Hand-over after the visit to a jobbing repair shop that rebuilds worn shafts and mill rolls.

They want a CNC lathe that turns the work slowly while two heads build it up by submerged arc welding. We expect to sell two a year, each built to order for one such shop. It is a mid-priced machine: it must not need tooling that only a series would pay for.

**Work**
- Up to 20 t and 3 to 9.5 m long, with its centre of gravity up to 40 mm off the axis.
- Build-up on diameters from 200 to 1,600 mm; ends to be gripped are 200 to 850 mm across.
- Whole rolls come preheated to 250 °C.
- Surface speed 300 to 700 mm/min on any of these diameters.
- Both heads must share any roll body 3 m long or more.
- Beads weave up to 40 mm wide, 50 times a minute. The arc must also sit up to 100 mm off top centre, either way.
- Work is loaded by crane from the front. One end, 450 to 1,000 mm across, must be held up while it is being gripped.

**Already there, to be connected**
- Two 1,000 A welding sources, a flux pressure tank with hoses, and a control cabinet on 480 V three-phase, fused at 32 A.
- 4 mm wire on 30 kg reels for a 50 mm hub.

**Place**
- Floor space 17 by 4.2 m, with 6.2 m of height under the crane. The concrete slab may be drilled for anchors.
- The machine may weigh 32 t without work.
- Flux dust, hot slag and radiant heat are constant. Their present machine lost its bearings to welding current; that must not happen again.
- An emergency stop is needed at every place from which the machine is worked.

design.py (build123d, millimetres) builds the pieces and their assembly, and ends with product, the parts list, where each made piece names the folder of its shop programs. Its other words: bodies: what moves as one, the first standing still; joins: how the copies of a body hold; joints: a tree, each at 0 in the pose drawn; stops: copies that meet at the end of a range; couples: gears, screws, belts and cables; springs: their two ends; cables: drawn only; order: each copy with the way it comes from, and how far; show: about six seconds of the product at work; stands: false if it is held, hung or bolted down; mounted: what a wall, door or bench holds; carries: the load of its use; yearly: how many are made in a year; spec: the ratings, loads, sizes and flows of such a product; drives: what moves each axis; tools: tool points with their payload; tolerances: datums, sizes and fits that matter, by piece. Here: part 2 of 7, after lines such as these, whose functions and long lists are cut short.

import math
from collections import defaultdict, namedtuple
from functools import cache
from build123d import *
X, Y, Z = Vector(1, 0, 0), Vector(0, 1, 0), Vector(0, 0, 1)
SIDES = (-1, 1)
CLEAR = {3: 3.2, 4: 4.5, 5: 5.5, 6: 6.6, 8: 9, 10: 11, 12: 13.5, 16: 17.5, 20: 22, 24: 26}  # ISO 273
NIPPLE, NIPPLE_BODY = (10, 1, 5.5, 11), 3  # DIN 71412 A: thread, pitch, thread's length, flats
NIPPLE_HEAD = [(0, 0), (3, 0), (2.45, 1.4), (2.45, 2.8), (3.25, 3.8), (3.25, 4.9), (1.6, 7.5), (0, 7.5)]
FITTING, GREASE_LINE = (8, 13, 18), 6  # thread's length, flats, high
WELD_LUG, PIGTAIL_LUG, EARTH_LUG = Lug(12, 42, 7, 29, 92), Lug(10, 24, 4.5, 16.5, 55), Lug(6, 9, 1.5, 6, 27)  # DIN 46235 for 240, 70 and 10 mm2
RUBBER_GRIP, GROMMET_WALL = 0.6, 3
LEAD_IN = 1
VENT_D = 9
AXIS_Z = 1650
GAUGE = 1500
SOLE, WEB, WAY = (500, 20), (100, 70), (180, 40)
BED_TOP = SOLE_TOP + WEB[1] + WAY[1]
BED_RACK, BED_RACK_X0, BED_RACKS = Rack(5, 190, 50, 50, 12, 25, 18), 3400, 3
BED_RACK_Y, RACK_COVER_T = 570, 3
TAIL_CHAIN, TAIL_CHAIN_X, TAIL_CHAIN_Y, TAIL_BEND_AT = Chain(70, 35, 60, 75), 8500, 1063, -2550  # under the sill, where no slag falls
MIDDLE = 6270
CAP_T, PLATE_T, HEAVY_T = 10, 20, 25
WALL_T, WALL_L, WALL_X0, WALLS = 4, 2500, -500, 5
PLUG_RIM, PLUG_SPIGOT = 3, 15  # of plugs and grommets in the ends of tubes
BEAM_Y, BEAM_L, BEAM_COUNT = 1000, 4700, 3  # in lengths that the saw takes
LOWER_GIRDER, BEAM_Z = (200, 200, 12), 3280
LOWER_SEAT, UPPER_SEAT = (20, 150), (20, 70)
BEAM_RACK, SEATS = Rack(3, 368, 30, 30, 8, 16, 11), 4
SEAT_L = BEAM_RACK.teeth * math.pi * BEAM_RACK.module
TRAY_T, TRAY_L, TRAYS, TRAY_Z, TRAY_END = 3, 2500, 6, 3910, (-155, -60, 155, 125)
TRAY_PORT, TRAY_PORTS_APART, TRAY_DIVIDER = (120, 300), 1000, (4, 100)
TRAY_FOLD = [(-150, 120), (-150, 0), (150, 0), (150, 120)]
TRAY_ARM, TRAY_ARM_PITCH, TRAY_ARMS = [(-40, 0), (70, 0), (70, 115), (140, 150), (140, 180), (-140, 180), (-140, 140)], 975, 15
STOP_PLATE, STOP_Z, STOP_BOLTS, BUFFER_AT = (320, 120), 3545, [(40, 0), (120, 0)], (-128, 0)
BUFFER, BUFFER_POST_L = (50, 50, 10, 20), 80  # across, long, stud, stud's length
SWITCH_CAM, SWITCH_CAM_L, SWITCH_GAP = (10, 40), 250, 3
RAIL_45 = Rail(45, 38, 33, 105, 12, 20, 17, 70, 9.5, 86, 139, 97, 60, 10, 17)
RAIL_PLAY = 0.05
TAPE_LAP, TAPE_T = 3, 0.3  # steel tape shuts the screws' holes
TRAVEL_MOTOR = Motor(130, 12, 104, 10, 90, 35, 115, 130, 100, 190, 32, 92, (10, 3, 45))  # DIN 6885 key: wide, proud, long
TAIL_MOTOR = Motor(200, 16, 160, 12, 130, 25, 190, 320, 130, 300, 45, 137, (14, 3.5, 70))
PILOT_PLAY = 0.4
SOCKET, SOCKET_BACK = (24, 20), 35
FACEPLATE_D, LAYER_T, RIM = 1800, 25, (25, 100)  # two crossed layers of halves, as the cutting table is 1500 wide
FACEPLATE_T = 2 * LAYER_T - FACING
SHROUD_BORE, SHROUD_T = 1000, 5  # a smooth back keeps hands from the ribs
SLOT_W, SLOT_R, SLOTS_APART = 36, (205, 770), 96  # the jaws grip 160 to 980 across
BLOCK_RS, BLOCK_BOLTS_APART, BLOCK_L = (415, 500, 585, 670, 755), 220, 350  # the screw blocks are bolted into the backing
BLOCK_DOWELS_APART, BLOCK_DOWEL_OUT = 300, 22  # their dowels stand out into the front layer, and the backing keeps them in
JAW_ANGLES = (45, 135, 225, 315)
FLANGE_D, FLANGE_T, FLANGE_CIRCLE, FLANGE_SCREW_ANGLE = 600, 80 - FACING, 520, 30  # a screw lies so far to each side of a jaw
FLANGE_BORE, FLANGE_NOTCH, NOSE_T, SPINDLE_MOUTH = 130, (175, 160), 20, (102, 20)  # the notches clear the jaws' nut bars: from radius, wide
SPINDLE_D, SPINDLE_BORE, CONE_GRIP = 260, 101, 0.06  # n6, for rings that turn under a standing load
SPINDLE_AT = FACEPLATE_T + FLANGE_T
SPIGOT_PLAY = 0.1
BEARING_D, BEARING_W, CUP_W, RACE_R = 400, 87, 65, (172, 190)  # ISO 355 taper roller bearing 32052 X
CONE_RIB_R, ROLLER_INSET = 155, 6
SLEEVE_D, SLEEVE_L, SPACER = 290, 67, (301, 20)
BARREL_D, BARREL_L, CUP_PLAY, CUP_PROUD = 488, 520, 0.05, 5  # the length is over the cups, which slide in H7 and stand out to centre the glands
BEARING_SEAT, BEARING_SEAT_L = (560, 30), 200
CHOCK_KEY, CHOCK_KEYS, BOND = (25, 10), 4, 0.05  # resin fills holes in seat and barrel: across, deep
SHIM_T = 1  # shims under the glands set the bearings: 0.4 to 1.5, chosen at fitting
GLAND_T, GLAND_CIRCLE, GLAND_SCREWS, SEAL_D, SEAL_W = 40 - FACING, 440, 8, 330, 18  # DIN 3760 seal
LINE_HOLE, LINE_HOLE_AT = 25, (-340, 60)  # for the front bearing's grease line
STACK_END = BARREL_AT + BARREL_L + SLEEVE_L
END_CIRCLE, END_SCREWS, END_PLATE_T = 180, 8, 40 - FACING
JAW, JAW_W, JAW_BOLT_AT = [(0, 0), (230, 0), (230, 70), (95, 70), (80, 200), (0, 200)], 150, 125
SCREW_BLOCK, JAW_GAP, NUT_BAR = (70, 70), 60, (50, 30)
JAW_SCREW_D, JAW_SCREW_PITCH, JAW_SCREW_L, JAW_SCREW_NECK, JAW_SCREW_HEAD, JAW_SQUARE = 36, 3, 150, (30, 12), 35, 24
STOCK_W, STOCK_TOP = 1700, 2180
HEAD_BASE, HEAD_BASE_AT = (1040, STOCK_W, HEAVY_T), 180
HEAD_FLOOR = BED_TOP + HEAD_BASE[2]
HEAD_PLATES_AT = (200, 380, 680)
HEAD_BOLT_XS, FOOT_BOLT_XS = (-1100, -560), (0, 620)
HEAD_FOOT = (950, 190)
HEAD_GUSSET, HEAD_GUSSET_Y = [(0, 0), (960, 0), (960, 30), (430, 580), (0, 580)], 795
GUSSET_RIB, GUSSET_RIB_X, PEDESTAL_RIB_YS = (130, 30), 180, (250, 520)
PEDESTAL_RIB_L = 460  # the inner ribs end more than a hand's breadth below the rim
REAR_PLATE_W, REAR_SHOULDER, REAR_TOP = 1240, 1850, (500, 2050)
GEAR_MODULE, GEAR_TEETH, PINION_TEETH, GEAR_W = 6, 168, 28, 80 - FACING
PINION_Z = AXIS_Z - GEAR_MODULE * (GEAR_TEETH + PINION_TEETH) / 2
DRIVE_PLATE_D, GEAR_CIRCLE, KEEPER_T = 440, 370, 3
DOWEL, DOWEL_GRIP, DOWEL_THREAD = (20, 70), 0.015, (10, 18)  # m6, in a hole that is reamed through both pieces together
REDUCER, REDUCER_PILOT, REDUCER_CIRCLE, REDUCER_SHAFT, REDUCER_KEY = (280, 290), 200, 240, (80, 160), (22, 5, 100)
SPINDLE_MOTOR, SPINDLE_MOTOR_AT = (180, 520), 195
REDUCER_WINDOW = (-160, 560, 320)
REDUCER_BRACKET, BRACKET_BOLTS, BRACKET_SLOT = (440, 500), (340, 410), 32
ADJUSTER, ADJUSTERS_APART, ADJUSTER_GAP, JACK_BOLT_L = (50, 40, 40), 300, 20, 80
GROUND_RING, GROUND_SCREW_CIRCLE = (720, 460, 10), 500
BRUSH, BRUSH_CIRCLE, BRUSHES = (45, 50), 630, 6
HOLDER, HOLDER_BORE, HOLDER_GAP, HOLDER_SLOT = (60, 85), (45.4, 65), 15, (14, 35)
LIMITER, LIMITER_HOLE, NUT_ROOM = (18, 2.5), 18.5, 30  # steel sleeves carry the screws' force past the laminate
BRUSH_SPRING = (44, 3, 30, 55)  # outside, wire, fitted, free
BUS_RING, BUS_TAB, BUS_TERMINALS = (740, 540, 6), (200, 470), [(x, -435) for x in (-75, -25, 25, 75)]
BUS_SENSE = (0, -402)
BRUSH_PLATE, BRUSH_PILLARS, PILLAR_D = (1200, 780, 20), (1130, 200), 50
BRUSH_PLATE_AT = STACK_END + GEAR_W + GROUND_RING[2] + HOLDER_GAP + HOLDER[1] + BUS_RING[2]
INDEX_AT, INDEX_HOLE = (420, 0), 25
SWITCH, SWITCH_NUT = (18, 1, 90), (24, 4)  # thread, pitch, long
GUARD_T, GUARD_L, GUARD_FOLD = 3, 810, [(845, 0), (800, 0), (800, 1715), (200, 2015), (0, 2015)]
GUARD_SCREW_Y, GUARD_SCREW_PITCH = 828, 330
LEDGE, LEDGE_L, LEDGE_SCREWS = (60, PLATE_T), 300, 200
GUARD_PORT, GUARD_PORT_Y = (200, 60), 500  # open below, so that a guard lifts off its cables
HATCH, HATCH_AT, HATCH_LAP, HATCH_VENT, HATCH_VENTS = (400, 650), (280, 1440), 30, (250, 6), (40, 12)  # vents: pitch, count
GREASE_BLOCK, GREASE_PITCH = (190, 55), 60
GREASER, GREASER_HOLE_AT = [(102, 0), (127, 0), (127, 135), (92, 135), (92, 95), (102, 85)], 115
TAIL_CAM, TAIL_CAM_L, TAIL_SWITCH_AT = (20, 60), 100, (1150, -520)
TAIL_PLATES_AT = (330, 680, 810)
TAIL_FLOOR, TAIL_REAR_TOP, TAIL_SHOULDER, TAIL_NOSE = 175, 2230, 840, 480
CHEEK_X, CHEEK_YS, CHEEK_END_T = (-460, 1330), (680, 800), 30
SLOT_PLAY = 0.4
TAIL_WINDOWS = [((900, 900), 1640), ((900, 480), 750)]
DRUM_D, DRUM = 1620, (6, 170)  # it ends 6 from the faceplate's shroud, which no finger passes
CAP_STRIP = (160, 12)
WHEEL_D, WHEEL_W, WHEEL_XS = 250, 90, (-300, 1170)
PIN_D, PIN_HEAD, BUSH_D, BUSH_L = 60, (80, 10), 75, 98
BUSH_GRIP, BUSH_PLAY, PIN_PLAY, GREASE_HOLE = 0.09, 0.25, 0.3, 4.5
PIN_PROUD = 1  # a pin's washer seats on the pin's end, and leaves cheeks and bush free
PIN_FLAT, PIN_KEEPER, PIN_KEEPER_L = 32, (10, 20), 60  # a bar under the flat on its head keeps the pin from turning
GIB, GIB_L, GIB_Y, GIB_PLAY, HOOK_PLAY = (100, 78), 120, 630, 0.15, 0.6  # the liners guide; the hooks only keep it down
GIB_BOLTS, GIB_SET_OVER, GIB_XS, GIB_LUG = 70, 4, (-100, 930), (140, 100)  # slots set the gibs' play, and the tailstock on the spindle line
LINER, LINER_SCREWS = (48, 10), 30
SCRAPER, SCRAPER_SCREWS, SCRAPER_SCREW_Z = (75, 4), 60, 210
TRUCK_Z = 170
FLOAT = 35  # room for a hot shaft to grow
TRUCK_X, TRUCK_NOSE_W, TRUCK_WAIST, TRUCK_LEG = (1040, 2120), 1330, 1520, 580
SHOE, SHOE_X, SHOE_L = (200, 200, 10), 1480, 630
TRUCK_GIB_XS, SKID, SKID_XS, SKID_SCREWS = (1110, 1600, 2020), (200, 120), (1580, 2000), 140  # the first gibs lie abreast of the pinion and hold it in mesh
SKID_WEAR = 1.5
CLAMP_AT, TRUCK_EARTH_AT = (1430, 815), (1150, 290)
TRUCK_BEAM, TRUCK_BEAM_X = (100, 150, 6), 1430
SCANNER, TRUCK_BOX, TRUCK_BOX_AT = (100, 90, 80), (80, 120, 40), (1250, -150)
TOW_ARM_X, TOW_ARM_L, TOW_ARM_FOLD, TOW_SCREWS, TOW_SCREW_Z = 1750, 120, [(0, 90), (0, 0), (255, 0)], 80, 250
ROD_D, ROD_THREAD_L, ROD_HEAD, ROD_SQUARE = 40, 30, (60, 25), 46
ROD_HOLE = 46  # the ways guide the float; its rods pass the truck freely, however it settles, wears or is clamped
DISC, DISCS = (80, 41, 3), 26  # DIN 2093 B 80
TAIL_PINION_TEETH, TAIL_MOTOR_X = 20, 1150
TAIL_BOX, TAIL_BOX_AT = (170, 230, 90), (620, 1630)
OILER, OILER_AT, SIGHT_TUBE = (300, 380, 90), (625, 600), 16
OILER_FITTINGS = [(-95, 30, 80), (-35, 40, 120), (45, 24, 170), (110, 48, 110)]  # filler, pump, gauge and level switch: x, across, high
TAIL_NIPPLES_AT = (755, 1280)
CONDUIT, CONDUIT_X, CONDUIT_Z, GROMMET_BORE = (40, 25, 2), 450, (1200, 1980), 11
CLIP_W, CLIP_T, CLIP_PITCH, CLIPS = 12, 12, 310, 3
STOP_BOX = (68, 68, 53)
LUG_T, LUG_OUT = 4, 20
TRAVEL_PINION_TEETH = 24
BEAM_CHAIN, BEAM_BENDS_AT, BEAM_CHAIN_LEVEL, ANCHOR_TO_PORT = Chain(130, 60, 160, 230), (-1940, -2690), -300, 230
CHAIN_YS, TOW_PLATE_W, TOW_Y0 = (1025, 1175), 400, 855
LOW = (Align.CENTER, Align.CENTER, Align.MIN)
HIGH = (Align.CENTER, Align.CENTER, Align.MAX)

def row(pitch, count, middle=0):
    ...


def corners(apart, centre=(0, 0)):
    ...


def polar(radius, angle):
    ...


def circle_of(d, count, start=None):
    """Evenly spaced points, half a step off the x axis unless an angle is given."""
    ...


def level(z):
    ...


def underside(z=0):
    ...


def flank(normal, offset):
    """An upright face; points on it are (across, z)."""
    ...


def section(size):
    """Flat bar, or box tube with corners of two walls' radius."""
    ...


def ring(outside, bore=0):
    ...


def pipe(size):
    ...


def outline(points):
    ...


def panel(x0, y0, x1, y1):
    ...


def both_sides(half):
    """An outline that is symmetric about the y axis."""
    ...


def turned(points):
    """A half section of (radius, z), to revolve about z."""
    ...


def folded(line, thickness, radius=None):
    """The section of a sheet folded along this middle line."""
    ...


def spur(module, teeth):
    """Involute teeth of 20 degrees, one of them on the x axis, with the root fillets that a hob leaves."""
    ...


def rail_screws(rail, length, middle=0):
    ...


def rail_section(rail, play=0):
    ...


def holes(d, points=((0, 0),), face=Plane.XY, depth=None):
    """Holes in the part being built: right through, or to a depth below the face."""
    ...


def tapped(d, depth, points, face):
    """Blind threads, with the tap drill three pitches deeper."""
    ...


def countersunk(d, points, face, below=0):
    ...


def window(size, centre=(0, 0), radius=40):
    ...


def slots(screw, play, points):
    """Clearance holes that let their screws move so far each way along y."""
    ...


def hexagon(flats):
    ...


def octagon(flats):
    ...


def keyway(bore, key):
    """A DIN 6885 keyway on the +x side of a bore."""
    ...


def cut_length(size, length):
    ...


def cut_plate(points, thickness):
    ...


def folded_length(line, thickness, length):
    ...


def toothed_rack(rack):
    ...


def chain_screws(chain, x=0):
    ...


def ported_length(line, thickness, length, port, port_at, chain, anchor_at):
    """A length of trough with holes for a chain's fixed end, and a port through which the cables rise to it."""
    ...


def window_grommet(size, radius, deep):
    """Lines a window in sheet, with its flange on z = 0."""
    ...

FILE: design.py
def rail_pad(size, rail, length):
    with BuildPart() as pad:
        extrude(section(size), length)
        holes(rail.screw, [(0, z) for z in rail_screws(rail, length, length / 2)], flank(X, 0))
    return pad.part


def make_upper_seat():
    return rail_pad(UPPER_SEAT, RAIL_45, SEAT_L)


def make_short_upper_seat():  # the upper rail's joints lie midway between the lower one's
    return rail_pad(UPPER_SEAT, RAIL_45, SEAT_L / 2)


def profile_rail(rail, length):
    with BuildPart() as bar:
        extrude(rail_section(rail), length / 2, both=True)
        with Locations(*[(x, 0, rail.high) for x in rail_screws(rail, length)]):
            CounterBoreHole(CLEAR[rail.screw] / 2, rail.head / 2, rail.sink)
        with Locations(level(rail.high)):
            Box(length, rail.head + 2 * (TAPE_LAP + RAIL_PLAY), TAPE_T, align=HIGH, mode=Mode.SUBTRACT)
    return bar.part


def rail_tape(rail, length):
    with BuildPart() as tape:
        Box(length, rail.head + 2 * TAPE_LAP, TAPE_T, align=HIGH)
    return tape.part


def rail_block(rail):
    with BuildPart() as block:
        with Locations((0, 0, rail.gap)):
            Box(rail.steel_l, rail.block_w, rail.top - rail.gap, align=LOW)
            Box(rail.block_l, rail.block_w - 2, rail.top - rail.gap - 2, align=LOW)  # end caps with scrapers
        extrude(rail_section(rail, RAIL_PLAY), rail.block_l, both=True, mode=Mode.SUBTRACT)
        holes(rail.thread, corners(rail.holes), level(rail.top), rail.deep)
    return block.part


def make_beam_rail():
    return profile_rail(RAIL_45, SEAT_L)


def make_short_beam_rail():
    return profile_rail(RAIL_45, SEAT_L / 2)


def make_beam_rail_tape():
    return rail_tape(RAIL_45, SEATS * SEAT_L)


def make_beam_block():
    return rail_block(RAIL_45)


def make_beam_rack():
    return toothed_rack(BEAM_RACK)


def make_tray_arm():
    return cut_plate(TRAY_ARM, CAP_T)


def make_cable_tray():
    return folded_length(TRAY_FOLD, TRAY_T, TRAY_L)


TRAY_Y, TRAY_PORT_XS = BEAM_Y + LOWER_GIRDER[0] / 2, row(TRAY_PORTS_APART, 2, MIDDLE)


def port_tray(k):
    along = (TRAY_PORT_XS[k] - MIDDLE) % TRAY_L
    return ported_length(TRAY_FOLD, TRAY_T, TRAY_L, TRAY_PORT, (CHAIN_YS[k] - TRAY_Y, along), BEAM_CHAIN, along - ANCHOR_TO_PORT)


def make_left_port_tray():
    return port_tray(0)


def make_right_port_tray():
    return port_tray(1)


def make_tray_divider():
    return cut_length(TRAY_DIVIDER, TRAY_L)


def make_tray_end():
    with BuildPart() as plate:
        extrude(panel(*TRAY_END), TRAY_T)
    return plate.part


def make_tray_grommet():
    return window_grommet(TRAY_PORT, 15, TRAY_T)


def make_switch_cam():
    return cut_length(SWITCH_CAM, SWITCH_CAM_L)


def make_buffer_post():
    with BuildPart() as post:
        Cylinder(BUFFER[0] / 2, BUFFER_POST_L, align=LOW)
        tapped(BUFFER[2], BUFFER[3] + 3, [(0, 0)], level(BUFFER_POST_L))
    return post.part


def make_stop_plate():
    with BuildPart() as plate:
        extrude(window(STOP_PLATE, radius=20), PLATE_T)
        holes(CLEAR[16], STOP_BOLTS)
    return plate.part


def rubber_buffer(across, long, stud, stud_l):
    with BuildPart() as buffer:
        Cylinder(across / 2, long, align=LOW)
        fillet(buffer.edges().sort_by(Axis.Z)[-1], 5)
        Cylinder(stud / 2, stud_l, align=HIGH)
    return buffer.part


def make_buffer():
    return rubber_buffer(*BUFFER)


# ---- Spindles and faceplates

FLANGE_SCREWS = [polar(FLANGE_CIRCLE / 2, angle + side * FLANGE_SCREW_ANGLE) for angle in JAW_ANGLES for side in SIDES]
HALF_SCREWS = FLANGE_SCREWS[:4]
BLOCK_HOLES, BLOCK_SOCKETS = ([tuple(Vector(r, y).rotate(Axis.Z, angle))[:2] for angle in JAW_ANGLES[:2] for r in BLOCK_RS for y in row(apart, 2)]
                              for apart in (BLOCK_BOLTS_APART, BLOCK_DOWELS_APART))


def faceplate_layer(thickness, block_hole):
    with BuildPart() as half:
        with BuildSketch():
            Circle(FACEPLATE_D / 2)
            Circle((SPINDLE_D + SLOT_PLAY) / 2, mode=Mode.SUBTRACT)
            Rectangle(FACEPLATE_D, FACEPLATE_D, align=(Align.CENTER, Align.MIN), mode=Mode.INTERSECT)
            with PolarLocations(sum(SLOT_R) / 2, 2, JAW_ANGLES[0], 180):
                with GridLocations(1, SLOTS_APART, 1, 2):
                    SlotCenterToCenter(SLOT_R[1] - SLOT_R[0], SLOT_W, mode=Mode.SUBTRACT)
        extrude(amount=thickness)
        holes(CLEAR[20], HALF_SCREWS)
        holes(block_hole, BLOCK_HOLES)
    return half.part


def make_faceplate_backing():
    return faceplate_layer(LAYER_T, 24)


def make_faceplate_half():  # ground true after welding, with the plate bolted to its flange
    blank = faceplate_layer(FACEPLATE_T - LAYER_T, CLEAR[24])
    with BuildPart() as half:
        add(blank)
        countersunk(20, HALF_SCREWS, Plane((0, 0, 0), -X, -Z))
        holes(DOWEL[0] + SPIGOT_PLAY, BLOCK_SOCKETS)
    return half.part


def make_faceplate_rim():
    with BuildPart() as rim:
        extrude(pipe((FACEPLATE_D, RIM[0])), RIM[1])
    return rim.part


RIB_R = (FLANGE_D / 2 + PLATE_T, FACEPLATE_D / 2 - RIM[0] - 0.1)


def make_faceplate_rib():
    return cut_length((PLATE_T, RIM[1]), RIB_R[1] - RIB_R[0])


def make_faceplate_shroud():
    with BuildPart() as half:
        extrude(ring(FACEPLATE_D, SHROUD_BORE), SHROUD_T)
        split(bisect_by=Plane.XZ, keep=Keep.BOTTOM)
    return half.part


def make_jaw():
    with BuildPart() as jaw:
        extrude(outline(JAW), JAW_W)
        holes(CLEAR[24], [(JAW_BOLT_AT, z) for z in row(SLOTS_APART, 2, JAW_W / 2)], Plane.XZ)
    return jaw.part


def make_screw_block():
    with BuildPart() as block:
        extrude(section(SCREW_BLOCK), BLOCK_L)
        holes(CLEAR[24], [(0, z) for z in row(BLOCK_BOLTS_APART, 2, BLOCK_L / 2)], Plane.XZ)
        holes(JAW_SCREW_D, [(0, BLOCK_L / 2)], Plane.YZ)
        seat, dowels = flank(-Y, SCREW_BLOCK[1] / 2), [(0, z) for z in row(BLOCK_DOWELS_APART, 2, BLOCK_L / 2)]
        holes(DOWEL[0], dowels, seat, DOWEL[1] - BLOCK_DOWEL_OUT)
        holes(VENT_D, dowels, seat)  # the pilot for the faceplate's holes; a worn dowel is driven out through it
    return block.part


def make_nut_bar():
    with BuildPart() as bar:
        extrude(section(NUT_BAR), JAW_W)
        holes(24, [(0, z) for z in row(SLOTS_APART, 2, JAW_W / 2)], Plane.XZ)
    return bar.part


JAW_SCREW_TOP = JAW_SCREW_L + JAW_SCREW_NECK[1] + JAW_SCREW_HEAD
JAW_SCREW = [(0, 0), (JAW_SCREW_D / 2 - JAW_SCREW_PITCH, 0), (JAW_SCREW_D / 2, JAW_SCREW_PITCH), (JAW_SCREW_D / 2, JAW_SCREW_L - JAW_SCREW_PITCH),
             (JAW_SCREW_NECK[0] / 2, JAW_SCREW_L), (JAW_SCREW_NECK[0] / 2, JAW_SCREW_TOP), (0, JAW_SCREW_TOP)]


def spanner_flats(flats, z, height):
    """Cuts a square on the part being built."""
    with PolarLocations(flats, 4):
        with Locations((0, 0, z)):
            Box(flats, 2 * flats, height, align=LOW, mode=Mode.SUBTRACT)


def make_jaw_screw():
    with BuildPart() as screw:
        revolve(turned(JAW_SCREW), Axis.Z)
        spanner_flats(JAW_SQUARE, JAW_SCREW_TOP - JAW_SCREW_HEAD, JAW_SCREW_HEAD)
    return screw.part


END_HOLES, END_DOWELS = circle_of(END_CIRCLE, END_SCREWS), circle_of(END_CIRCLE, 4, 0)
SEAT_CLAMPS = circle_of(GLAND_CIRCLE, 4)  # screws hold a gland down here while it is bored; the shim shuts these holes


def make_spindle_flange():  # bolted and dowelled to the spindle's ground end
    with BuildPart() as flange:
        with BuildSketch():
            Circle(FLANGE_D / 2)
            with PolarLocations(FLANGE_NOTCH[0], len(JAW_ANGLES), JAW_ANGLES[0]):
                RectangleRounded(FLANGE_D, FLANGE_NOTCH[1], 15, align=(Align.MIN, Align.CENTER), mode=Mode.SUBTRACT)
        extrude(amount=FLANGE_T)
        holes(FLANGE_BORE)
        holes(CLEAR[20], END_HOLES)
        holes(DOWEL[0], END_DOWELS)
        tapped(20, 45, FLANGE_SCREWS, underside())
    return flange.part


NOSE_R, NOSE_SPIGOT_R, NOSE_PILOT_R = SPINDLE_D / 2, (FLANGE_BORE - SPIGOT_PLAY) / 2, (SPINDLE_MOUTH[0] - SPIGOT_PLAY) / 2
NOSE_L = FLANGE_T + SPINDLE_MOUTH[1] - 5
SPINDLE_NOSE = [(0, -NOSE_T), (NOSE_R - LEAD_IN, -NOSE_T), (NOSE_R, LEAD_IN - NOSE_T), (NOSE_R, 0), (NOSE_SPIGOT_R, 0), (NOSE_SPIGOT_R, FLANGE_T - 3 * LEAD_IN),
                (NOSE_SPIGOT_R - LEAD_IN, FLANGE_T - 2 * LEAD_IN), (NOSE_PILOT_R, FLANGE_T - 2 * LEAD_IN), (NOSE_PILOT_R, NOSE_L - LEAD_IN), (NOSE_PILOT_R - LEAD_IN, NOSE_L), (0, NOSE_L)]


def make_spindle_nose():  # centres flange and faceplate on the spindle, and keeps the flange's dowels in
    with BuildPart() as nose:
        revolve(turned(SPINDLE_NOSE), Axis.Z)
        holes(CLEAR[20], END_HOLES)
    return nose.part


DOWEL_DEEP = DOWEL[1] - END_PLATE_T + 1
DRIVE_SCREWS, DRIVE_DOWELS = END_HOLES + circle_of(GEAR_CIRCLE, END_SCREWS), END_DOWELS + circle_of(GEAR_CIRCLE, 2, 0)


def spindle(end, driven):
    with BuildPart() as shaft:
        extrude(ring(SPINDLE_D + CONE_GRIP, SPINDLE_BORE), end - SPINDLE_AT)
        holes(SPINDLE_MOUTH[0], depth=SPINDLE_MOUTH[1])
        for face, dowelled in ((underside(), True), (level(end - SPINDLE_AT), driven)):
            tapped(20, 40, END_HOLES, face)
            if dowelled:
                holes(DOWEL[0], END_DOWELS, face, DOWEL_DEEP + 2)
    return shaft.part


def make_head_spindle():
    return spindle(STACK_END + GEAR_W, True)


def make_tail_spindle():
    return spindle(STACK_END, False)


BARREL_TUBE_L = BARREL_L - 2 * CUP_PROUD
SEAT_STATIONS = (0, BARREL_TUBE_L - BEARING_SEAT_L)
KEY_WAYS = [Vector(p) for p in circle_of(2, CHOCK_KEYS, 0)]


def make_bearing_barrel():  # never welded: its one bore and both ends are ground true to each other
    with BuildPart() as barrel:
        extrude(ring(BARREL_D, BEARING_D), BARREL_TUBE_L)
        for end in (underside(), level(BARREL_TUBE_L)):
            tapped(16, 30, circle_of(GLAND_CIRCLE, GLAND_SCREWS), end)
        holes(NIPPLE[0], [(0, BARREL_TUBE_L / 2)], flank(-Y, BARREL_D / 2), BARREL_D - BEARING_D)
        for out in KEY_WAYS:
            holes(CHOCK_KEY[0], [(0, z + BEARING_SEAT_L / 2) for z in SEAT_STATIONS], flank(out, BARREL_D / 2), CHOCK_KEY[1])
    return barrel.part


def make_bearing_seat():
    with BuildPart() as seat:
        extrude(pipe(BEARING_SEAT), BEARING_SEAT_L)
        for out in KEY_WAYS:
            holes(CHOCK_KEY[0], [(0, BEARING_SEAT_L / 2)], flank(out, BEARING_SEAT[0] / 2), 2 * BEARING_SEAT[1])
    return seat.part


def make_barrel_chock():  # poured with the barrel wedged on the spindle line; it also keeps the welding current out of the bearings
    outside = BEARING_SEAT[0] - 2 * BEARING_SEAT[1]
    with BuildPart() as chock:
        extrude(ring(outside - BOND, BARREL_D + BOND), BEARING_SEAT_L)
        for out in KEY_WAYS:
            extrude(flank(out, BARREL_D / 2 - CHOCK_KEY[1] + BOND) * Pos(0, BEARING_SEAT_L / 2) * ring(CHOCK_KEY[0] - BOND), BEARING_SEAT[1])
    return chock.part


def make_grease_nipple():
    with BuildPart() as nipple:
        Cylinder(NIPPLE[0] / 2, NIPPLE[2], align=HIGH)
        chamfer(nipple.edges().group_by(Axis.Z)[0], 0.6)
        extrude(Rot(0, 0, 30) * hexagon(NIPPLE[3]), NIPPLE_BODY)
        revolve(Pos(0, 0, NIPPLE_BODY) * turned(NIPPLE_HEAD), Axis.Z)
        with Locations(level(NIPPLE_BODY + NIPPLE_HEAD[-1][1])):
            Cylinder(1, 1, mode=Mode.SUBTRACT)
            with Locations((0, 0, -0.9)):
                Sphere(0.9)  # the ball that closes it
        holes(2.5, face=underside(-NIPPLE[2]), depth=NIPPLE[2] + NIPPLE_BODY)
    return nipple.part


def grease_fitting(high):
    thread_l, flats, _ = FITTING
    with BuildPart() as fitting:
        Cylinder(NIPPLE[0] / 2, thread_l, align=HIGH)
        extrude(hexagon(flats), high / 2)
        Cylinder(flats / 2 - LEAD_IN, high, align=LOW)
        holes(GREASE_LINE)
    return fitting.part


def make_tube_fitting():
    return grease_fitting(FITTING[2])


def make_relief_valve():  # lets spent grease out of the barrel
    return grease_fitting(FITTING[0])


def make_gland_shim():
    with BuildPart() as shim:
        extrude(ring(BARREL_D, BEARING_D + 2 * LEAD_IN), SHIM_T)
        holes(CLEAR[16], circle_of(GLAND_CIRCLE, GLAND_SCREWS))
    return shim.part


def make_bearing_cup():
    with BuildPart() as cup:
        revolve(turned([(RACE_R[0], 0), *[((BEARING_D - CUP_PLAY) / 2, z) for z in (0, CUP_W)], (RACE_R[1], CUP_W)]), Axis.Z)
        chamfer(cup.edges().filter_by(GeomType.CIRCLE).sort_by(SortBy.RADIUS)[-2:], 2 * LEAD_IN)
    return cup.part


def make_bearing_cone():
    small = RACE_R[0] + (RACE_R[1] - RACE_R[0]) * ROLLER_INSET / CUP_W
    with BuildPart() as cone:
        revolve(turned([(SPINDLE_D / 2, 0), (SLEEVE_D / 2, 0), (SLEEVE_D / 2, 2 * ROLLER_INSET), (small - RAIL_PLAY, ROLLER_INSET), (RACE_R[1] - RAIL_PLAY, CUP_W),
                        (CONE_RIB_R, BEARING_W - 2 * ROLLER_INSET), (CONE_RIB_R, BEARING_W), (SPINDLE_D / 2, BEARING_W)]), Axis.Z)
        chamfer(cone.edges().filter_by(GeomType.CIRCLE).sort_by(SortBy.RADIUS)[:2], 2 * LEAD_IN)
    return cone.part


def make_bearing_spacer():  # its ends are ground so that the end plate nips the cones by 0.05 as it seats on the spindle
    with BuildPart() as spacer:
        extrude(pipe(SPACER), BARREL_L - 2 * BEARING_W)
    return spacer.part


def make_seal_sleeve():  # shrunk on, like the cones
    with BuildPart() as sleeve:
        extrude(ring(SLEEVE_D, SPINDLE_D), SLEEVE_L)
    return sleeve.part


GLAND_RECESS = CUP_PROUD - SHIM_T
GLAND_FEED_AT = (GLAND_RECESS + GLAND_T - SEAL_W) / 2


def make_bearing_gland():  # grease enters between seal and rollers
    with BuildPart() as gland:
        extrude(ring(BARREL_D, SEAL_D), GLAND_T)
        holes(BEARING_D, depth=GLAND_RECESS)
        chamfer([gland.edges().group_by(Axis.Z)[end].sort_by(SortBy.RADIUS)[0] for end in (0, -1)], LEAD_IN)
        holes(CLEAR[8], SEAT_CLAMPS)
        holes(CLEAR[16], circle_of(GLAND_CIRCLE, GLAND_SCREWS))
        holes(NIPPLE[0], [(0, GLAND_FEED_AT)], flank(X, BARREL_D / 2), 2 * FITTING[0])
        holes(NIPPLE[0] - NIPPLE[1], [(0, GLAND_FEED_AT)], flank(X, BARREL_D / 2), BARREL_D / 2)
    return gland.part


def make_shaft_seal():
    inside, outside = SLEEVE_D / 2, (SEAL_D + RUBBER_GRIP) / 2
    with BuildPart() as seal:
        revolve(turned([(outside, 0), (outside, SEAL_W), (inside + 3, SEAL_W), (inside, 5), (inside, 3), (inside + 4, 3), (inside + 7, SEAL_W - 4), (outside - 4, SEAL_W - 4), (outside - 4, 0)]), Axis.Z)
    return seal.part


def make_spindle_cap():
    with BuildPart() as cap:
        extrude(ring(SLEEVE_D, SPINDLE_BORE), END_PLATE_T)
        holes(CLEAR[20], END_HOLES)
    return cap.part


# ---- Headstock: the cross plates have their origin on the spindle line

def make_head_base():
    with BuildPart() as base:
        extrude(panel(-HEAD_BASE_AT - HEAD_BASE[0], -STOCK_W / 2, -HEAD_BASE_AT, STOCK_W / 2), HEAD_BASE[2])
        holes(CLEAR[24], [(x, y) for x in HEAD_BOLT_XS for y in row(GAUGE, 2)])
        holes(8, GUARD_SCREWS)
    return base.part


GUARD_AT = HEAD_PLATES_AT[1] + PLATE_T
GUARD_SCREWS = [(x, side * GUARD_SCREW_Y) for side in SIDES for x in row(GUARD_SCREW_PITCH, 3, -GUARD_AT - GUARD_L / 2)]


def make_pedestal_plate():
    with BuildPart() as plate:
        extrude(panel(-STOCK_W / 2, HEAD_FLOOR - AXIS_Z, 0, STOCK_TOP - AXIS_Z), PLATE_T)  # in halves for the cutting table
        holes(BEARING_SEAT[0] + SLOT_PLAY)
        holes(LINE_HOLE, [LINE_HOLE_AT])
    return plate.part


def make_pedestal_side():
    with BuildPart() as side:
        extrude(panel(0, 0, HEAD_PLATES_AT[1] - HEAD_PLATES_AT[0] - PLATE_T, STOCK_TOP - HEAD_FLOOR), PLATE_T)
    return side.part


def make_pedestal_top():
    with BuildPart() as top:
        extrude(panel(0, -STOCK_W / 2, GUARD_AT - HEAD_PLATES_AT[0], STOCK_W / 2), PLATE_T)
        holes(20, [((GUARD_AT - HEAD_PLATES_AT[0]) / 2, y) for y in row(REAR_PLATE_W, 2)])  # for hoist rings of 3 t; they vent the box
    return top.part


def make_gear_wall():
    down = PINION_Z - AXIS_Z
    with BuildPart() as plate:
        extrude(both_sides([(REAR_PLATE_W / 2, HEAD_FLOOR - AXIS_Z), (REAR_PLATE_W / 2, REAR_SHOULDER - AXIS_Z), (REAR_TOP[0] / 2, REAR_TOP[1] - AXIS_Z)]), HEAVY_T)
        holes(BEARING_SEAT[0] + SLOT_PLAY)
        holes(LINE_HOLE, [LINE_HOLE_AT])
        extrude(window((REDUCER_WINDOW[1] - REDUCER_WINDOW[0], REDUCER_WINDOW[2]), (sum(REDUCER_WINDOW[:2]) / 2, down)), HEAVY_T, mode=Mode.SUBTRACT)
        holes(20, corners(BRACKET_BOLTS, (0, down)))
        holes(SWITCH[0], [INDEX_AT])
    return plate.part


def make_gear_wall_web():
    with BuildPart() as web:
        extrude(panel(0, 0, HEAD_PLATES_AT[2] - GUARD_AT, REAR_SHOULDER - HEAD_FLOOR), PLATE_T)
    return web.part


def make_head_foot():
    with BuildPart() as foot:
        extrude(panel(-HEAD_BASE_AT, (STOCK_W - GAUGE) / 2 - HEAD_FOOT[1], HEAD_FOOT[0] - HEAD_BASE_AT, (STOCK_W - GAUGE) / 2), HEAVY_T)
        holes(CLEAR[24], [(x, 0) for x in FOOT_BOLT_XS])
    return foot.part


def make_head_gusset():
    return cut_plate(HEAD_GUSSET, HEAVY_T)


def make_gusset_rib():
    return cut_length(GUSSET_RIB, HEAD_GUSSET[-1][1])


def make_pedestal_rib():
    return cut_length(GUSSET_RIB, PEDESTAL_RIB_L)


GREASE_POINTS = [(x, GUARD_PORT[1] / 2) for x in row(GREASE_PITCH, 3)]


def make_grease_block():  # in the near guard's port: nipples for both bearings and the gear
    with BuildPart() as block:
        extrude(panel(-GREASE_BLOCK[0] / 2, 0, GREASE_BLOCK[0] / 2, GREASE_BLOCK[1]), PLATE_T)
        holes(NIPPLE[0], GREASE_POINTS)
    return block.part


def make_gear_greaser():  # lays grease on the pinion's tips
    with BuildPart() as post:
        extrude(outline(GREASER), PLATE_T)
        holes(NIPPLE[0], [(GREASER_HOLE_AT, PLATE_T / 2)], Plane.YZ)
    return post.part


def make_bull_gear():
    with BuildPart() as gear:
        extrude(spur(GEAR_MODULE, GEAR_TEETH), GEAR_W)
        holes(SPINDLE_D + SPIGOT_PLAY)
        tapped(20, 40, circle_of(GEAR_CIRCLE, END_SCREWS), level(GEAR_W))
        tapped(8, 14, circle_of(GROUND_SCREW_CIRCLE, BRUSHES), level(GEAR_W))
        holes(DOWEL[0], circle_of(GEAR_CIRCLE, 2, 0), level(GEAR_W), DOWEL_DEEP + 2)
        holes(INDEX_HOLE, [INDEX_AT])
    return gear.part


def make_drive_plate():  # dowels carry the torque, as the spindle is too long for a milled keyway
    with BuildPart() as plate:
        extrude(ring(DRIVE_PLATE_D, SPINDLE_BORE), END_PLATE_T)
        holes(CLEAR[20], DRIVE_SCREWS)
        holes(DOWEL[0], DRIVE_DOWELS)
    return plate.part


def make_dowel_keeper():  # under the screws' heads: no dowel can walk out
    with BuildPart() as keeper:
        extrude(ring(DRIVE_PLATE_D, SPINDLE_BORE), KEEPER_T)
        holes(CLEAR[20], DRIVE_SCREWS)
    return keeper.part


Pinion = namedtuple("Pinion", "module teeth wide hub_d hub_l bore key screw")
SPINDLE_PINION = Pinion(GEAR_MODULE, PINION_TEETH, 85, 130, 25, REDUCER_SHAFT[0], REDUCER_KEY, 10)
TRAVEL_PINION = Pinion(BEAM_RACK.module, TRAVEL_PINION_TEETH, 30, 58, 20, TRAVEL_MOTOR.shaft, TRAVEL_MOTOR.key, 6)
TAIL_PINION = Pinion(BED_RACK.module, TAIL_PINION_TEETH, 45, 84, 30, TAIL_MOTOR.shaft, TAIL_MOTOR.key, 8)


def pinion(size):
    with BuildPart() as gear:
        extrude(spur(size.module, size.teeth), size.wide)
        Cylinder(size.hub_d / 2, size.wide + size.hub_l, align=LOW)
        holes(size.bore)
        chamfer(gear.edges().filter_by(GeomType.CIRCLE).sort_by(SortBy.RADIUS)[:2], LEAD_IN)
        extrude(keyway(size.bore, size.key), size.wide + size.hub_l, mode=Mode.SUBTRACT)
        holes(size.screw, [(0, size.wide + size.hub_l / 2)], flank(X, size.hub_d / 2), size.hub_d / 2)
    return gear.part


def make_spindle_pinion():
    return pinion(SPINDLE_PINION)

SPINDLE_SOCKET = Vector(SPINDLE_MOTOR[1] - SPINDLE_MOTOR[0] / 2 - SOCKET_BACK, 0, SPINDLE_MOTOR[0] / 2 + SOCKET[1] - SPINDLE_MOTOR_AT)


def make_spindle_gear_motor():
    across, long = REDUCER
    motor, reach = SPINDLE_MOTOR
    side = Plane((0, 0, -SPINDLE_MOTOR_AT), Y, X)
    with BuildPart() as case:
        Cylinder(across / 2, SPINDLE_MOTOR_AT - motor / 2, align=HIGH)  # planetary stages
        Box(motor + 10, motor + 10, long, align=HIGH)  # bevel stage
        Cylinder(REDUCER_PILOT / 2, PLATE_T, align=LOW)
        extrude(side * window((motor, motor), radius=25), reach - motor / 2)
        extrude(side * ring(0.8 * motor), reach)  # brake and encoder
        with Locations(SPINDLE_SOCKET):
            Cylinder(SOCKET[0], SOCKET[1], align=HIGH)
        holes(REDUCER_SHAFT[0] + 2 * RAIL_PLAY, depth=REDUCER_SHAFT[0])
        holes(16, circle_of(REDUCER_CIRCLE, END_SCREWS), depth=30)
    return case.part


def motor_shaft(d, long, key):
    with BuildPart() as shaft:
        with Locations((0, 0, -d)):
            Cylinder(d / 2, long + d, align=LOW)
        chamfer(shaft.edges().sort_by(Axis.Z)[-1], LEAD_IN)
        if key:
            with Locations((d / 2, 0, long - 2 * LEAD_IN)):
                Box(2 * key[1], key[0], key[2], align=HIGH)
    return shaft.part


def make_spindle_motor_output():
    return motor_shaft(*REDUCER_SHAFT, REDUCER_KEY)


def make_reducer_bracket():
    with BuildPart() as bracket:
        with BuildSketch():
            RectangleRounded(*REDUCER_BRACKET, 20)
            with Locations(*corners(BRACKET_BOLTS)):
                SlotOverall(BRACKET_SLOT, CLEAR[20], rotation=90, mode=Mode.SUBTRACT)
        extrude(amount=PLATE_T)
        holes(REDUCER_PILOT + PILOT_PLAY)
        holes(CLEAR[16], circle_of(REDUCER_CIRCLE, END_SCREWS))
    return bracket.part


ADJUSTER_SCREW_AT = 16


def make_adjuster_block():
    with BuildPart() as block:
        extrude(section(ADJUSTER[:2]), ADJUSTER[2])
        holes(16, [(0, ADJUSTER_SCREW_AT)], Plane.XZ)
    return block.part


def make_ground_ring():
    with BuildPart() as plate:
        extrude(ring(*GROUND_RING[:2]), GROUND_RING[2])
        holes(CLEAR[8], circle_of(GROUND_SCREW_CIRCLE, BRUSHES))
    return plate.part


def make_ground_brush():
    with BuildPart() as brush:
        Cylinder(BRUSH[0] / 2, BRUSH[1], align=LOW)
        chamfer(brush.edges().filter_by(GeomType.CIRCLE), LEAD_IN)
    return brush.part


def make_brush_spring():
    with BuildPart() as spring:
        extrude(pipe(BRUSH_SPRING), BRUSH_SPRING[2])
    return spring.part


def make_brush_holder():
    with BuildPart() as holder:
        Box(HOLDER[0], HOLDER[0], HOLDER[1], align=LOW)
        holes(HOLDER_BORE[0], depth=HOLDER_BORE[1])
        Box(HOLDER[0], *HOLDER_SLOT, align=(Align.MIN, Align.CENTER, Align.MIN), mode=Mode.SUBTRACT)  # for the pigtail
        holes(10)
    return holder.part


BRUSH_SPOTS, PIGTAIL_SPOTS = circle_of(BRUSH_CIRCLE, BRUSHES), circle_of(BRUSH_CIRCLE, BRUSHES, 0)


def make_bus_ring():
    with BuildPart() as plate:
        extrude(ring(*BUS_RING[:2]), BUS_RING[2])
        extrude(panel(-BUS_TAB[0] / 2, -BUS_TAB[1], BUS_TAB[0] / 2, -BRUSH_CIRCLE / 2), BUS_RING[2])
        holes(CLEAR[WELD_LUG.screw], BUS_TERMINALS)
        holes(CLEAR[10], BRUSH_SPOTS + PIGTAIL_SPOTS)
        holes(EARTH_LUG.screw, [BUS_SENSE])
    return plate.part


def make_brush_plate():
    wide, high, thick = BRUSH_PLATE
    ear = BRUSH_PILLARS[1] / 2 + PILLAR_D
    with BuildPart() as plate:
        extrude(both_sides([(wide / 5, -high / 2), (wide / 2, -ear), (wide / 2, ear), (wide / 5, high / 2)]), thick)
        holes(LIMITER_HOLE, BRUSH_SPOTS + corners(BRUSH_PILLARS))
        holes(NUT_ROOM, PIGTAIL_SPOTS)
    return plate.part


def make_limiter_sleeve():
    with BuildPart() as sleeve:
        extrude(pipe(LIMITER), BRUSH_PLATE[2])
    return sleeve.part


PILLAR_L = BRUSH_PLATE_AT - HEAD_PLATES_AT[2] - HEAVY_T


def make_brush_pillar():
    with BuildPart() as pillar:
        Cylinder(PILLAR_D / 2, PILLAR_L, align=LOW)
        tapped(12, 25, [(0, 0)], level(PILLAR_L))
    return pillar.part


def make_proximity_switch():
    with BuildPart() as switch:
        Cylinder(SWITCH[0] / 2, SWITCH[2], align=LOW)
        chamfer(switch.edges().filter_by(GeomType.CIRCLE), LEAD_IN)
    return switch.part


def make_range_switch():
    return make_proximity_switch()


def make_level_switch():
    return make_proximity_switch()


def make_switch_nut():
    with BuildPart() as nut:
        extrude(hexagon(SWITCH_NUT[0]), SWITCH_NUT[1])
        holes(SWITCH[0])
    return nut.part


def make_guard_ledge():
    with BuildPart() as ledge:
        extrude(section(LEDGE), LEDGE_L)
        holes(8, [(0, z) for z in row(LEDGE_SCREWS, 2, LEDGE_L / 2)], Plane.XZ)
    return ledge.part


def make_drive_guard():
    with BuildPart() as guard:
        extrude(folded(GUARD_FOLD, GUARD_T), GUARD_L)
        holes(CLEAR[8], [(GUARD_SCREW_Y, z) for z in row(GUARD_SCREW_PITCH, 3, GUARD_L / 2)], Plane.XZ, GUARD_T)
        holes(CLEAR[8], [(LEDGE_SCREWS / 2, z) for z in row(GUARD_L - LEDGE[0], 2, GUARD_L / 2)], Plane.XZ)
    return guard.part


GUARD_NOTCH, HATCH_SCREWS = (GUARD_PORT[0], 2 * GUARD_PORT[1]), tuple(side + HATCH_LAP for side in HATCH)


def make_guard_end():
    with BuildPart() as end:
        extrude(outline([(0, 0), *GUARD_FOLD[1:]]), GUARD_T)
        extrude(window(GUARD_NOTCH, (GUARD_PORT_Y, 0), 20), GUARD_T, mode=Mode.SUBTRACT)
        extrude(window(HATCH, HATCH_AT), GUARD_T, mode=Mode.SUBTRACT)
        holes(6, corners(HATCH_SCREWS, HATCH_AT))
    return end.part


def make_guard_hatch():  # over the brushes
    with BuildPart() as hatch:
        with BuildSketch():
            RectangleRounded(*[side + 2 * HATCH_LAP for side in HATCH], 15)
            with GridLocations(1, HATCH_VENTS[0], 1, HATCH_VENTS[1]):
                SlotOverall(*HATCH_VENT, mode=Mode.SUBTRACT)
        extrude(amount=GUARD_T)
        holes(CLEAR[6], corners(HATCH_SCREWS))
    return hatch.part


def make_guard_grommet():
    whole = window_grommet(GUARD_NOTCH, 20, GUARD_T)
    with BuildPart() as grommet:
        add(whole)
        split(bisect_by=Plane.XZ, keep=Keep.BOTTOM)
    return grommet.part


# ---- Tailstock: x is measured from its faceplate

def tail_cross_plate(top, windows):
    """One half, slotted over the cheeks."""
    with BuildPart() as plate:
        extrude(panel(-STOCK_W / 2, TAIL_FLOOR - AXIS_Z, 0, top - AXIS_Z), PLATE_T)  # in halves for the cutting table
        for y in CHEEK_YS:
            extrude(panel(-y - PLATE_T - SLOT_PLAY / 2, -AXIS_Z, -y + SLOT_PLAY / 2, TAIL_SHOULDER - AXIS_Z), PLATE_T, mode=Mode.SUBTRACT)
        holes(BEARING_SEAT[0] + SLOT_PLAY)
        holes(LINE_HOLE, [LINE_HOLE_AT])
        for size, z in windows:
            extrude(window(size, (0, z - AXIS_Z)), PLATE_T, mode=Mode.SUBTRACT)
    return plate.part


def make_tail_front_plate():
    return tail_cross_plate(STOCK_TOP, [])


def make_tail_rear_plate():
    return tail_cross_plate(TAIL_REAR_TOP, TAIL_WINDOWS)


TAIL_INSIDE = TAIL_PLATES_AT[2] - TAIL_PLATES_AT[0] - PLATE_T
TAIL_ROOF = STOCK_TOP - PLATE_T


def make_tail_bulkhead():
    with BuildPart() as plate:
        extrude(panel(-CHEEK_YS[1], AXIS_Z - TAIL_ROOF, CHEEK_YS[1], TAIL_ROOF - AXIS_Z), PLATE_T)
        holes(BEARING_SEAT[0] + SLOT_PLAY)
        holes(LINE_HOLE, [LINE_HOLE_AT])
    return plate.part


def lug_points(size):
    """The fixing holes of a box with a lug above and below."""
    return [(0, y) for y in row(size[1] + LUG_OUT, 2)]


TAIL_STOP_AT = (TAIL_BOX_AT[0], 1420)
TAIL_FITTINGS = [(TAIL_BOX, TAIL_BOX_AT), (STOP_BOX, TAIL_STOP_AT)]
TAIL_NIPPLES = [(TAIL_NIPPLES_AT[0], z) for z in row(GREASE_PITCH, 2, TAIL_NIPPLES_AT[1] - TAIL_SHOULDER)]


def tail_side(fittings):
    with BuildPart() as side:
        extrude(panel(TAIL_PLATES_AT[0] + PLATE_T, 0, TAIL_PLATES_AT[2], TAIL_ROOF - TAIL_SHOULDER), PLATE_T)
        for size, (x, z) in fittings:
            holes(6, [(x, z - TAIL_SHOULDER + dz) for _, dz in lug_points(size)])
        if fittings:
            holes(NIPPLE[0], TAIL_NIPPLES)
    return side.part


def make_tail_near_side():
    return tail_side(TAIL_FITTINGS)


def make_tail_far_side():
    return tail_side([])


def make_tail_roof():
    with BuildPart() as roof:
        extrude(panel(0, -STOCK_W / 2, TAIL_INSIDE, STOCK_W / 2), PLATE_T)
        holes(20, [(TAIL_INSIDE / 4, y) for y in row(REAR_PLATE_W, 2)])  # for hoist rings of 3 t
    return roof.part


CHEEK = [(CHEEK_X[0], TAIL_FLOOR), (CHEEK_X[1], TAIL_FLOOR), (CHEEK_X[1], TAIL_NOSE), (TAIL_PLATES_AT[2] + PLATE_T, TAIL_SHOULDER),
         (TAIL_PLATES_AT[0], TAIL_SHOULDER), (CHEEK_X[0], TAIL_NOSE)]
WHEEL_Z = BED_TOP + WHEEL_D / 2
CHEEK_GAP = CHEEK_YS[1] - CHEEK_YS[0] - PLATE_T
ROD_Z = TRUCK_Z + PLATE_T + SHOE[1] / 2


def tail_cheek(oiler):
    with BuildPart() as cheek:
        extrude(outline(CHEEK), PLATE_T)
        holes(PIN_D + PIN_PLAY, [(x, WHEEL_Z) for x in WHEEL_XS])
        if oiler:
            holes(6, [(OILER_AT[0], OILER_AT[1] + dz) for _, dz in lug_points(OILER)])
    return cheek.part


def make_tail_cheek():
    return tail_cheek(False)


def make_tail_near_cheek():
    return tail_cheek(True)


def make_cheek_end():
    with BuildPart() as end:
        extrude(panel(-CHEEK_GAP / 2, 0, CHEEK_GAP / 2, TAIL_NOSE - TAIL_FLOOR), CHEEK_END_T)
        holes(24, [(0, ROD_Z - TAIL_FLOOR)])
        holes(8, [(x, SCRAPER_SCREW_Z - TAIL_FLOOR) for x in row(SCRAPER_SCREWS, 2)])
    return end.part


def make_way_scraper():  # pushes flux off the way ahead of the wheels, as the skids do behind them
    with BuildPart() as blade:
        extrude(panel(-WAY[0] / 2, 0, WAY[0] / 2, SCRAPER[0]), SCRAPER[1])
        extrude(slots(8, GIB_SET_OVER, [(x, SCRAPER_SCREW_Z - BED_TOP) for x in row(SCRAPER_SCREWS, 2)]), SCRAPER[1], mode=Mode.SUBTRACT)
    return blade.part


def make_long_cap_strip():
    return cut_length(CAP_STRIP, round(math.dist(CHEEK[4], CHEEK[5])) - CAP_STRIP[1])


def make_short_cap_strip():
    return cut_length(CAP_STRIP, round(math.dist(CHEEK[2], CHEEK[3])) - CAP_STRIP[1])


def make_tail_drum():
    with BuildPart() as drum:
        extrude(pipe((DRUM_D, DRUM[0])), DRUM[1])
    return drum.part


def make_drum_back():
    with BuildPart() as back:
        extrude(ring(DRUM_D), DRUM[0])
        split(bisect_by=Plane((0, STOCK_TOP - AXIS_Z, 0), z_dir=Y))
    return back.part


def make_tail_conduit():
    return cut_length(CONDUIT, CONDUIT_Z[1] - CONDUIT_Z[0])


def make_conduit_clip():
    half, high = (CONDUIT[0] + SLOT_PLAY) / 2, CONDUIT[1] + SLOT_PLAY / 2
    with BuildPart() as clip:
        extrude(both_sides([(half, high), (half, 0), (half + CLIP_W, 0), (half + CLIP_W, high), (half, high + CLIP_W)]), CLIP_T)
    return clip.part


def make_conduit_grommet():
    wide, high, wall = CONDUIT
    with BuildPart() as grommet:
        extrude(window((wide, high), radius=2 * wall), PLUG_RIM)
        extrude(window([side - 2 * wall + RUBBER_GRIP for side in (wide, high)], radius=wall), -PLUG_SPIGOT)
        holes(GROMMET_BORE)
    return grommet.part


def sleeve_profile(outside, bore, long):
    a, b, c = bore / 2, outside / 2, LEAD_IN
    return [(a + c, 0), (b - c, 0), (b, c), (b, long - c), (b - c, long), (a + c, long), (a, long - c), (a, c)]


def make_tail_wheel():
    with BuildPart() as wheel:
        revolve(turned(sleeve_profile(WHEEL_D, BUSH_D, WHEEL_W)), Axis.Z)
    return wheel.part


def make_wheel_bush():
    with BuildPart() as bush:
        revolve(turned(sleeve_profile(BUSH_D + BUSH_GRIP, PIN_D, BUSH_L)), Axis.Z)
    return bush.part


PIN_L = CHEEK_GAP + 2 * PLATE_T + PIN_PROUD
PIN_R = (PIN_D - BUSH_PLAY) / 2
WHEEL_PIN = [(0, -PIN_HEAD[1]), (PIN_HEAD[0] / 2, -PIN_HEAD[1]), (PIN_HEAD[0] / 2, 0), (PIN_R, 0), (PIN_R, PIN_L - LEAD_IN), (PIN_R - LEAD_IN, PIN_L), (0, PIN_L)]


def make_wheel_pin():
    with BuildPart() as pin:
        revolve(turned(WHEEL_PIN), Axis.Z)
        split(bisect_by=flank(Y, -PIN_FLAT))
        tapped(16, 35, [(0, 0)], level(PIN_L))
        holes(NIPPLE[0], face=underside(-PIN_HEAD[1]), depth=PIN_HEAD[1])
        holes(NIPPLE[0] - NIPPLE[1], face=underside(-PIN_HEAD[1]), depth=PIN_HEAD[1] + PIN_L / 2 + GREASE_HOLE)
        holes(GREASE_HOLE, [(0, PIN_L / 2)], flank(X, PIN_R), PIN_R)  # to the side of the bush that carries no load
    return pin.part


def make_pin_keeper():
    return cut_length(PIN_KEEPER, PIN_KEEPER_L)


def make_pin_washer():
    with BuildPart() as washer:
        extrude(ring(PIN_HEAD[0], CLEAR[16]), CAP_T)
    return washer.part


GIB_FACE, GIB_HOOK = (GAUGE - WAY[0]) / 2 - GIB_PLAY - LINER[1] - GIB_Y, BED_TOP - WAY[1] - HOOK_PLAY - TRUCK_Z
LINER_SEAT = Plane((0, GIB_FACE, GIB_HOOK / 2), -X, Y)
LINER_HOLES = [(x, 0) for x in row(LINER_SCREWS, 2)]


def make_gib():  # hooks under the way's inner lip
    with BuildPart() as gib:
        Box(GIB_L, *GIB, align=HIGH)
        extrude(Plane.YZ * panel(GIB_FACE, GIB_HOOK, GIB[0], 0), GIB_L, both=True, mode=Mode.SUBTRACT)
        tapped(16, 30, [(x, 0) for x in row(GIB_BOLTS, 2)], Plane.XY)
        tapped(8, 20, LINER_HOLES, LINER_SEAT)
    return gib.part


def make_gib_liner():
    with BuildPart() as liner:
        extrude(window((GIB_L, LINER[0]), radius=5), LINER[1])
        countersunk(8, LINER_HOLES, level(LINER[1]), SKID_WEAR)
    return liner.part


def make_gib_lug():
    with BuildPart() as lug:
        extrude(panel(-GIB_LUG[0] / 2, -GIB_LUG[1], GIB_LUG[0] / 2, 0), PLATE_T)
        extrude(slots(16, GIB_SET_OVER, [(x, GIB_Y - CHEEK_YS[0]) for x in row(GIB_BOLTS, 2)]), PLATE_T, mode=Mode.SUBTRACT)
    return lug.part


TAIL_MOTOR_AT = (TAIL_MOTOR_X, BED_RACK_Y - BED_RACK.high - BED_RACK.module * (TAIL_PINION_TEETH / 2 - 1))


def make_truck_deck():
    wing = CHEEK_X[1] + FLOAT
    half = [(TRUCK_X[0], TRUCK_NOSE_W / 2), (wing, TRUCK_NOSE_W / 2), (wing, STOCK_W / 2), (TRUCK_X[1], STOCK_W / 2), (TRUCK_X[1], TRUCK_LEG), (TRUCK_WAIST, TRUCK_LEG)]
    with BuildPart() as deck:
        extrude(outline([*half, *[(x, -y) for x, y in half[::-1]]]), PLATE_T)
        holes(TAIL_MOTOR.pilot + PILOT_PLAY, [TAIL_MOTOR_AT])
        holes(TAIL_MOTOR.screw, corners(TAIL_MOTOR.holes, TAIL_MOTOR_AT))
        extrude(slots(16, GIB_SET_OVER, [p for x in TRUCK_GIB_XS for p in corners((GIB_BOLTS, 2 * GIB_Y), (x, 0))]), PLATE_T, mode=Mode.SUBTRACT)
        holes(8, [p for x in SKID_XS for p in corners((SKID_SCREWS, GAUGE), (x, 0))])
        holes(20, [(CLAMP_AT[0], side * CLAMP_AT[1]) for side in SIDES])
        holes(EARTH_LUG.screw, [TRUCK_EARTH_AT])
        holes(SWITCH[0], [TAIL_SWITCH_AT])
        holes(6, [(TRUCK_BOX_AT[0], TRUCK_BOX_AT[1] + y) for _, y in lug_points(TRUCK_BOX)])
    return deck.part


def make_truck_beam():
    length = GAUGE - SHOE[0]
    with BuildPart() as beam:
        extrude(section(TRUCK_BEAM), length)
        holes(6, [(y, length / 2) for _, y in lug_points(SCANNER)], flank(X, TRUCK_BEAM[0] / 2), TRUCK_BEAM[2])
    return beam.part


def make_truck_shoe():
    return cut_length(SHOE, SHOE_L)


def make_tow_shoe():
    with BuildPart() as shoe:
        extrude(section(SHOE), SHOE_L)
        holes(8, [(TOW_SCREW_Z - ROD_Z, z) for z in row(TOW_SCREWS, 2, TOW_ARM_X - SHOE_X)], flank(X, SHOE[0] / 2), SHOE[2])
    return shoe.part


TOW_ARM_Y, TOW_ARM_Z = (GAUGE + SHOE[0] + WALL_T) / 2, TRUCK_Z + PLATE_T - WALL_T / 2


def make_tow_arm():
    with BuildPart() as arm:
        extrude(folded(TOW_ARM_FOLD, WALL_T), TOW_ARM_L)
        holes(CLEAR[8], [(TOW_SCREW_Z - TOW_ARM_Z, z) for z in row(TOW_SCREWS, 2, TOW_ARM_L / 2)], Plane.YZ)
        holes(CLEAR[8], [(TAIL_CHAIN_Y - TOW_ARM_Y + y, z) for z, y in chain_screws(TAIL_CHAIN, TOW_ARM_L / 2)], Plane.XZ)
    return arm.part


def make_shoe_plate():
    with BuildPart() as plate:
        extrude(window(SHOE[:2], radius=2 * SHOE[2]), PLATE_T)
        holes(ROD_HOLE)
    return plate.part


def make_shoe_plug():
    inside = SHOE[0] - 2 * SHOE[2] + BUSH_GRIP
    with BuildPart() as plug:
        extrude(window(SHOE[:2], radius=2 * SHOE[2]), CAP_T)
        chamfer(plug.edges().group_by(Axis.Z)[-1], CAP_T / 2)
        extrude(section((inside, inside, SHOE[2] / 2)), -HEAVY_T)
    return plug.part


def make_truck_skid():
    with BuildPart() as skid:
        extrude(window(SKID, radius=10), TRUCK_Z - BED_TOP)
        countersunk(8, [(x, 0) for x in row(SKID_SCREWS, 2)], underside(), SKID_WEAR)
    return skid.part


ROD_L = SHOE_X - CHEEK_X[1]
STACK_L = ROD_L - PLATE_T
SPRING_ROD = [(0, -ROD_THREAD_L), (10, -ROD_THREAD_L), (12, 2 - ROD_THREAD_L), (12, -5), (10, -5), (10, 0), (ROD_D / 2 - LEAD_IN, 0), (ROD_D / 2, LEAD_IN), (ROD_D / 2, ROD_L),
              (ROD_HEAD[0] / 2, ROD_L), (ROD_HEAD[0] / 2, ROD_L + ROD_HEAD[1]), (0, ROD_L + ROD_HEAD[1])]  # M24, with its relief
ROD_SQUARE_L = 18


def make_spring_rod():
    with BuildPart() as rod:
        revolve(turned(SPRING_ROD), Axis.Z)
        spanner_flats(ROD_SQUARE, ROD_L + ROD_HEAD[1] - ROD_SQUARE_L, ROD_SQUARE_L)
    return rod.part


def make_disc_spring_stack():
    step = STACK_L / DISCS
    outside, inside, wall = DISC[0] / 2, DISC[1] / 2, 4 * DISC[2]
    with BuildPart() as stack:
        revolve(turned([*[(inside + wall if k % 2 else outside, k * step) for k in range(DISCS + 1)],
                        *[(inside if k % 2 else outside - wall, k * step) for k in range(DISCS, -1, -1)]]), Axis.Z)
    return stack.part


def motor_case(motor):
    back = motor.flange_t + motor.gear_l
    with BuildPart() as case:
        extrude(window((motor.flange, motor.flange), radius=motor.screw), -motor.flange_t)
        Cylinder(motor.pilot / 2, motor.pilot_l, align=LOW)
        Cylinder(motor.gear_d / 2, back, align=HIGH)
        extrude(level(-back) * octagon(motor.body), -0.8 * motor.body_l)
        Cylinder(0.45 * motor.body, back + motor.body_l, align=HIGH)  # encoder
        with Locations(Plane((0, 0, motor_socket(motor).Z), z_dir=-X)):
            Cylinder(SOCKET[0] / 2, -motor_socket(motor).X, align=LOW)  # keyed socket for power, brake and encoder
        holes(CLEAR[motor.screw], corners(motor.holes))
        holes(motor.shaft + 2 * RAIL_PLAY, face=level(motor.pilot_l), depth=motor.pilot_l + motor.shaft)
    return case.part


def motor_socket(motor):
    return Vector(-motor.body / 2 - SOCKET[1], 0, SOCKET_BACK - motor.flange_t - motor.gear_l - 0.9 * motor.body_l)


def make_tail_gear_motor():
    return motor_case(TAIL_MOTOR)


def make_tail_motor_output():
    return motor_shaft(*TAIL_MOTOR[-3:])


def make_tail_pinion():
    return pinion(TAIL_PINION)


def lugged_box(size, knobs=()):
    """A bought enclosure with a fixing lug above and below, and knobs or keyed sockets on its lid."""
    with BuildPart() as box:
        extrude(window(size[:2], radius=8), size[2])
        chamfer(box.edges().group_by(Axis.Z)[-1], 3)
        extrude(window((size[0] / 2, size[1] + 2 * LUG_OUT), radius=6), LUG_T)
        holes(CLEAR[6], lug_points(size))
        if knobs:
            with Locations(*[(x, y, size[2]) for x, y in knobs]):
                Cylinder(SOCKET[0] / 2, SOCKET[1] / 2, align=LOW)
    return box.part


def make_jog_station():
    return lugged_box(TAIL_BOX, [(x, -TAIL_BOX[1] / 4) for x in row(2 * SOCKET[0], 3)])


OILER_FITTING_Z = 0.6 * OILER[2]


def make_way_oiler():
    with BuildPart() as oiler:
        add(lugged_box(OILER))
        for x, across, high in OILER_FITTINGS:
            extrude(Plane((x, OILER[1] / 2, OILER_FITTING_Z), z_dir=Y) * ring(across), high)
        extrude(Plane((SIGHT_TUBE - OILER[0] / 2, 0, OILER[2]), z_dir=Y) * ring(SIGHT_TUBE), OILER[1] / 2 - SIGHT_TUBE, both=True)
    return oiler.part


def make_truck_scanner():
    return lugged_box(SCANNER, [(0, 0)])


TRUCK_SOCKETS = corners((TRUCK_BOX[0] / 2, TRUCK_BOX[1] / 2))


def make_truck_box():
    return lugged_box(TRUCK_BOX, TRUCK_SOCKETS)


def make_stop_station():
    return lugged_box(STOP_BOX)
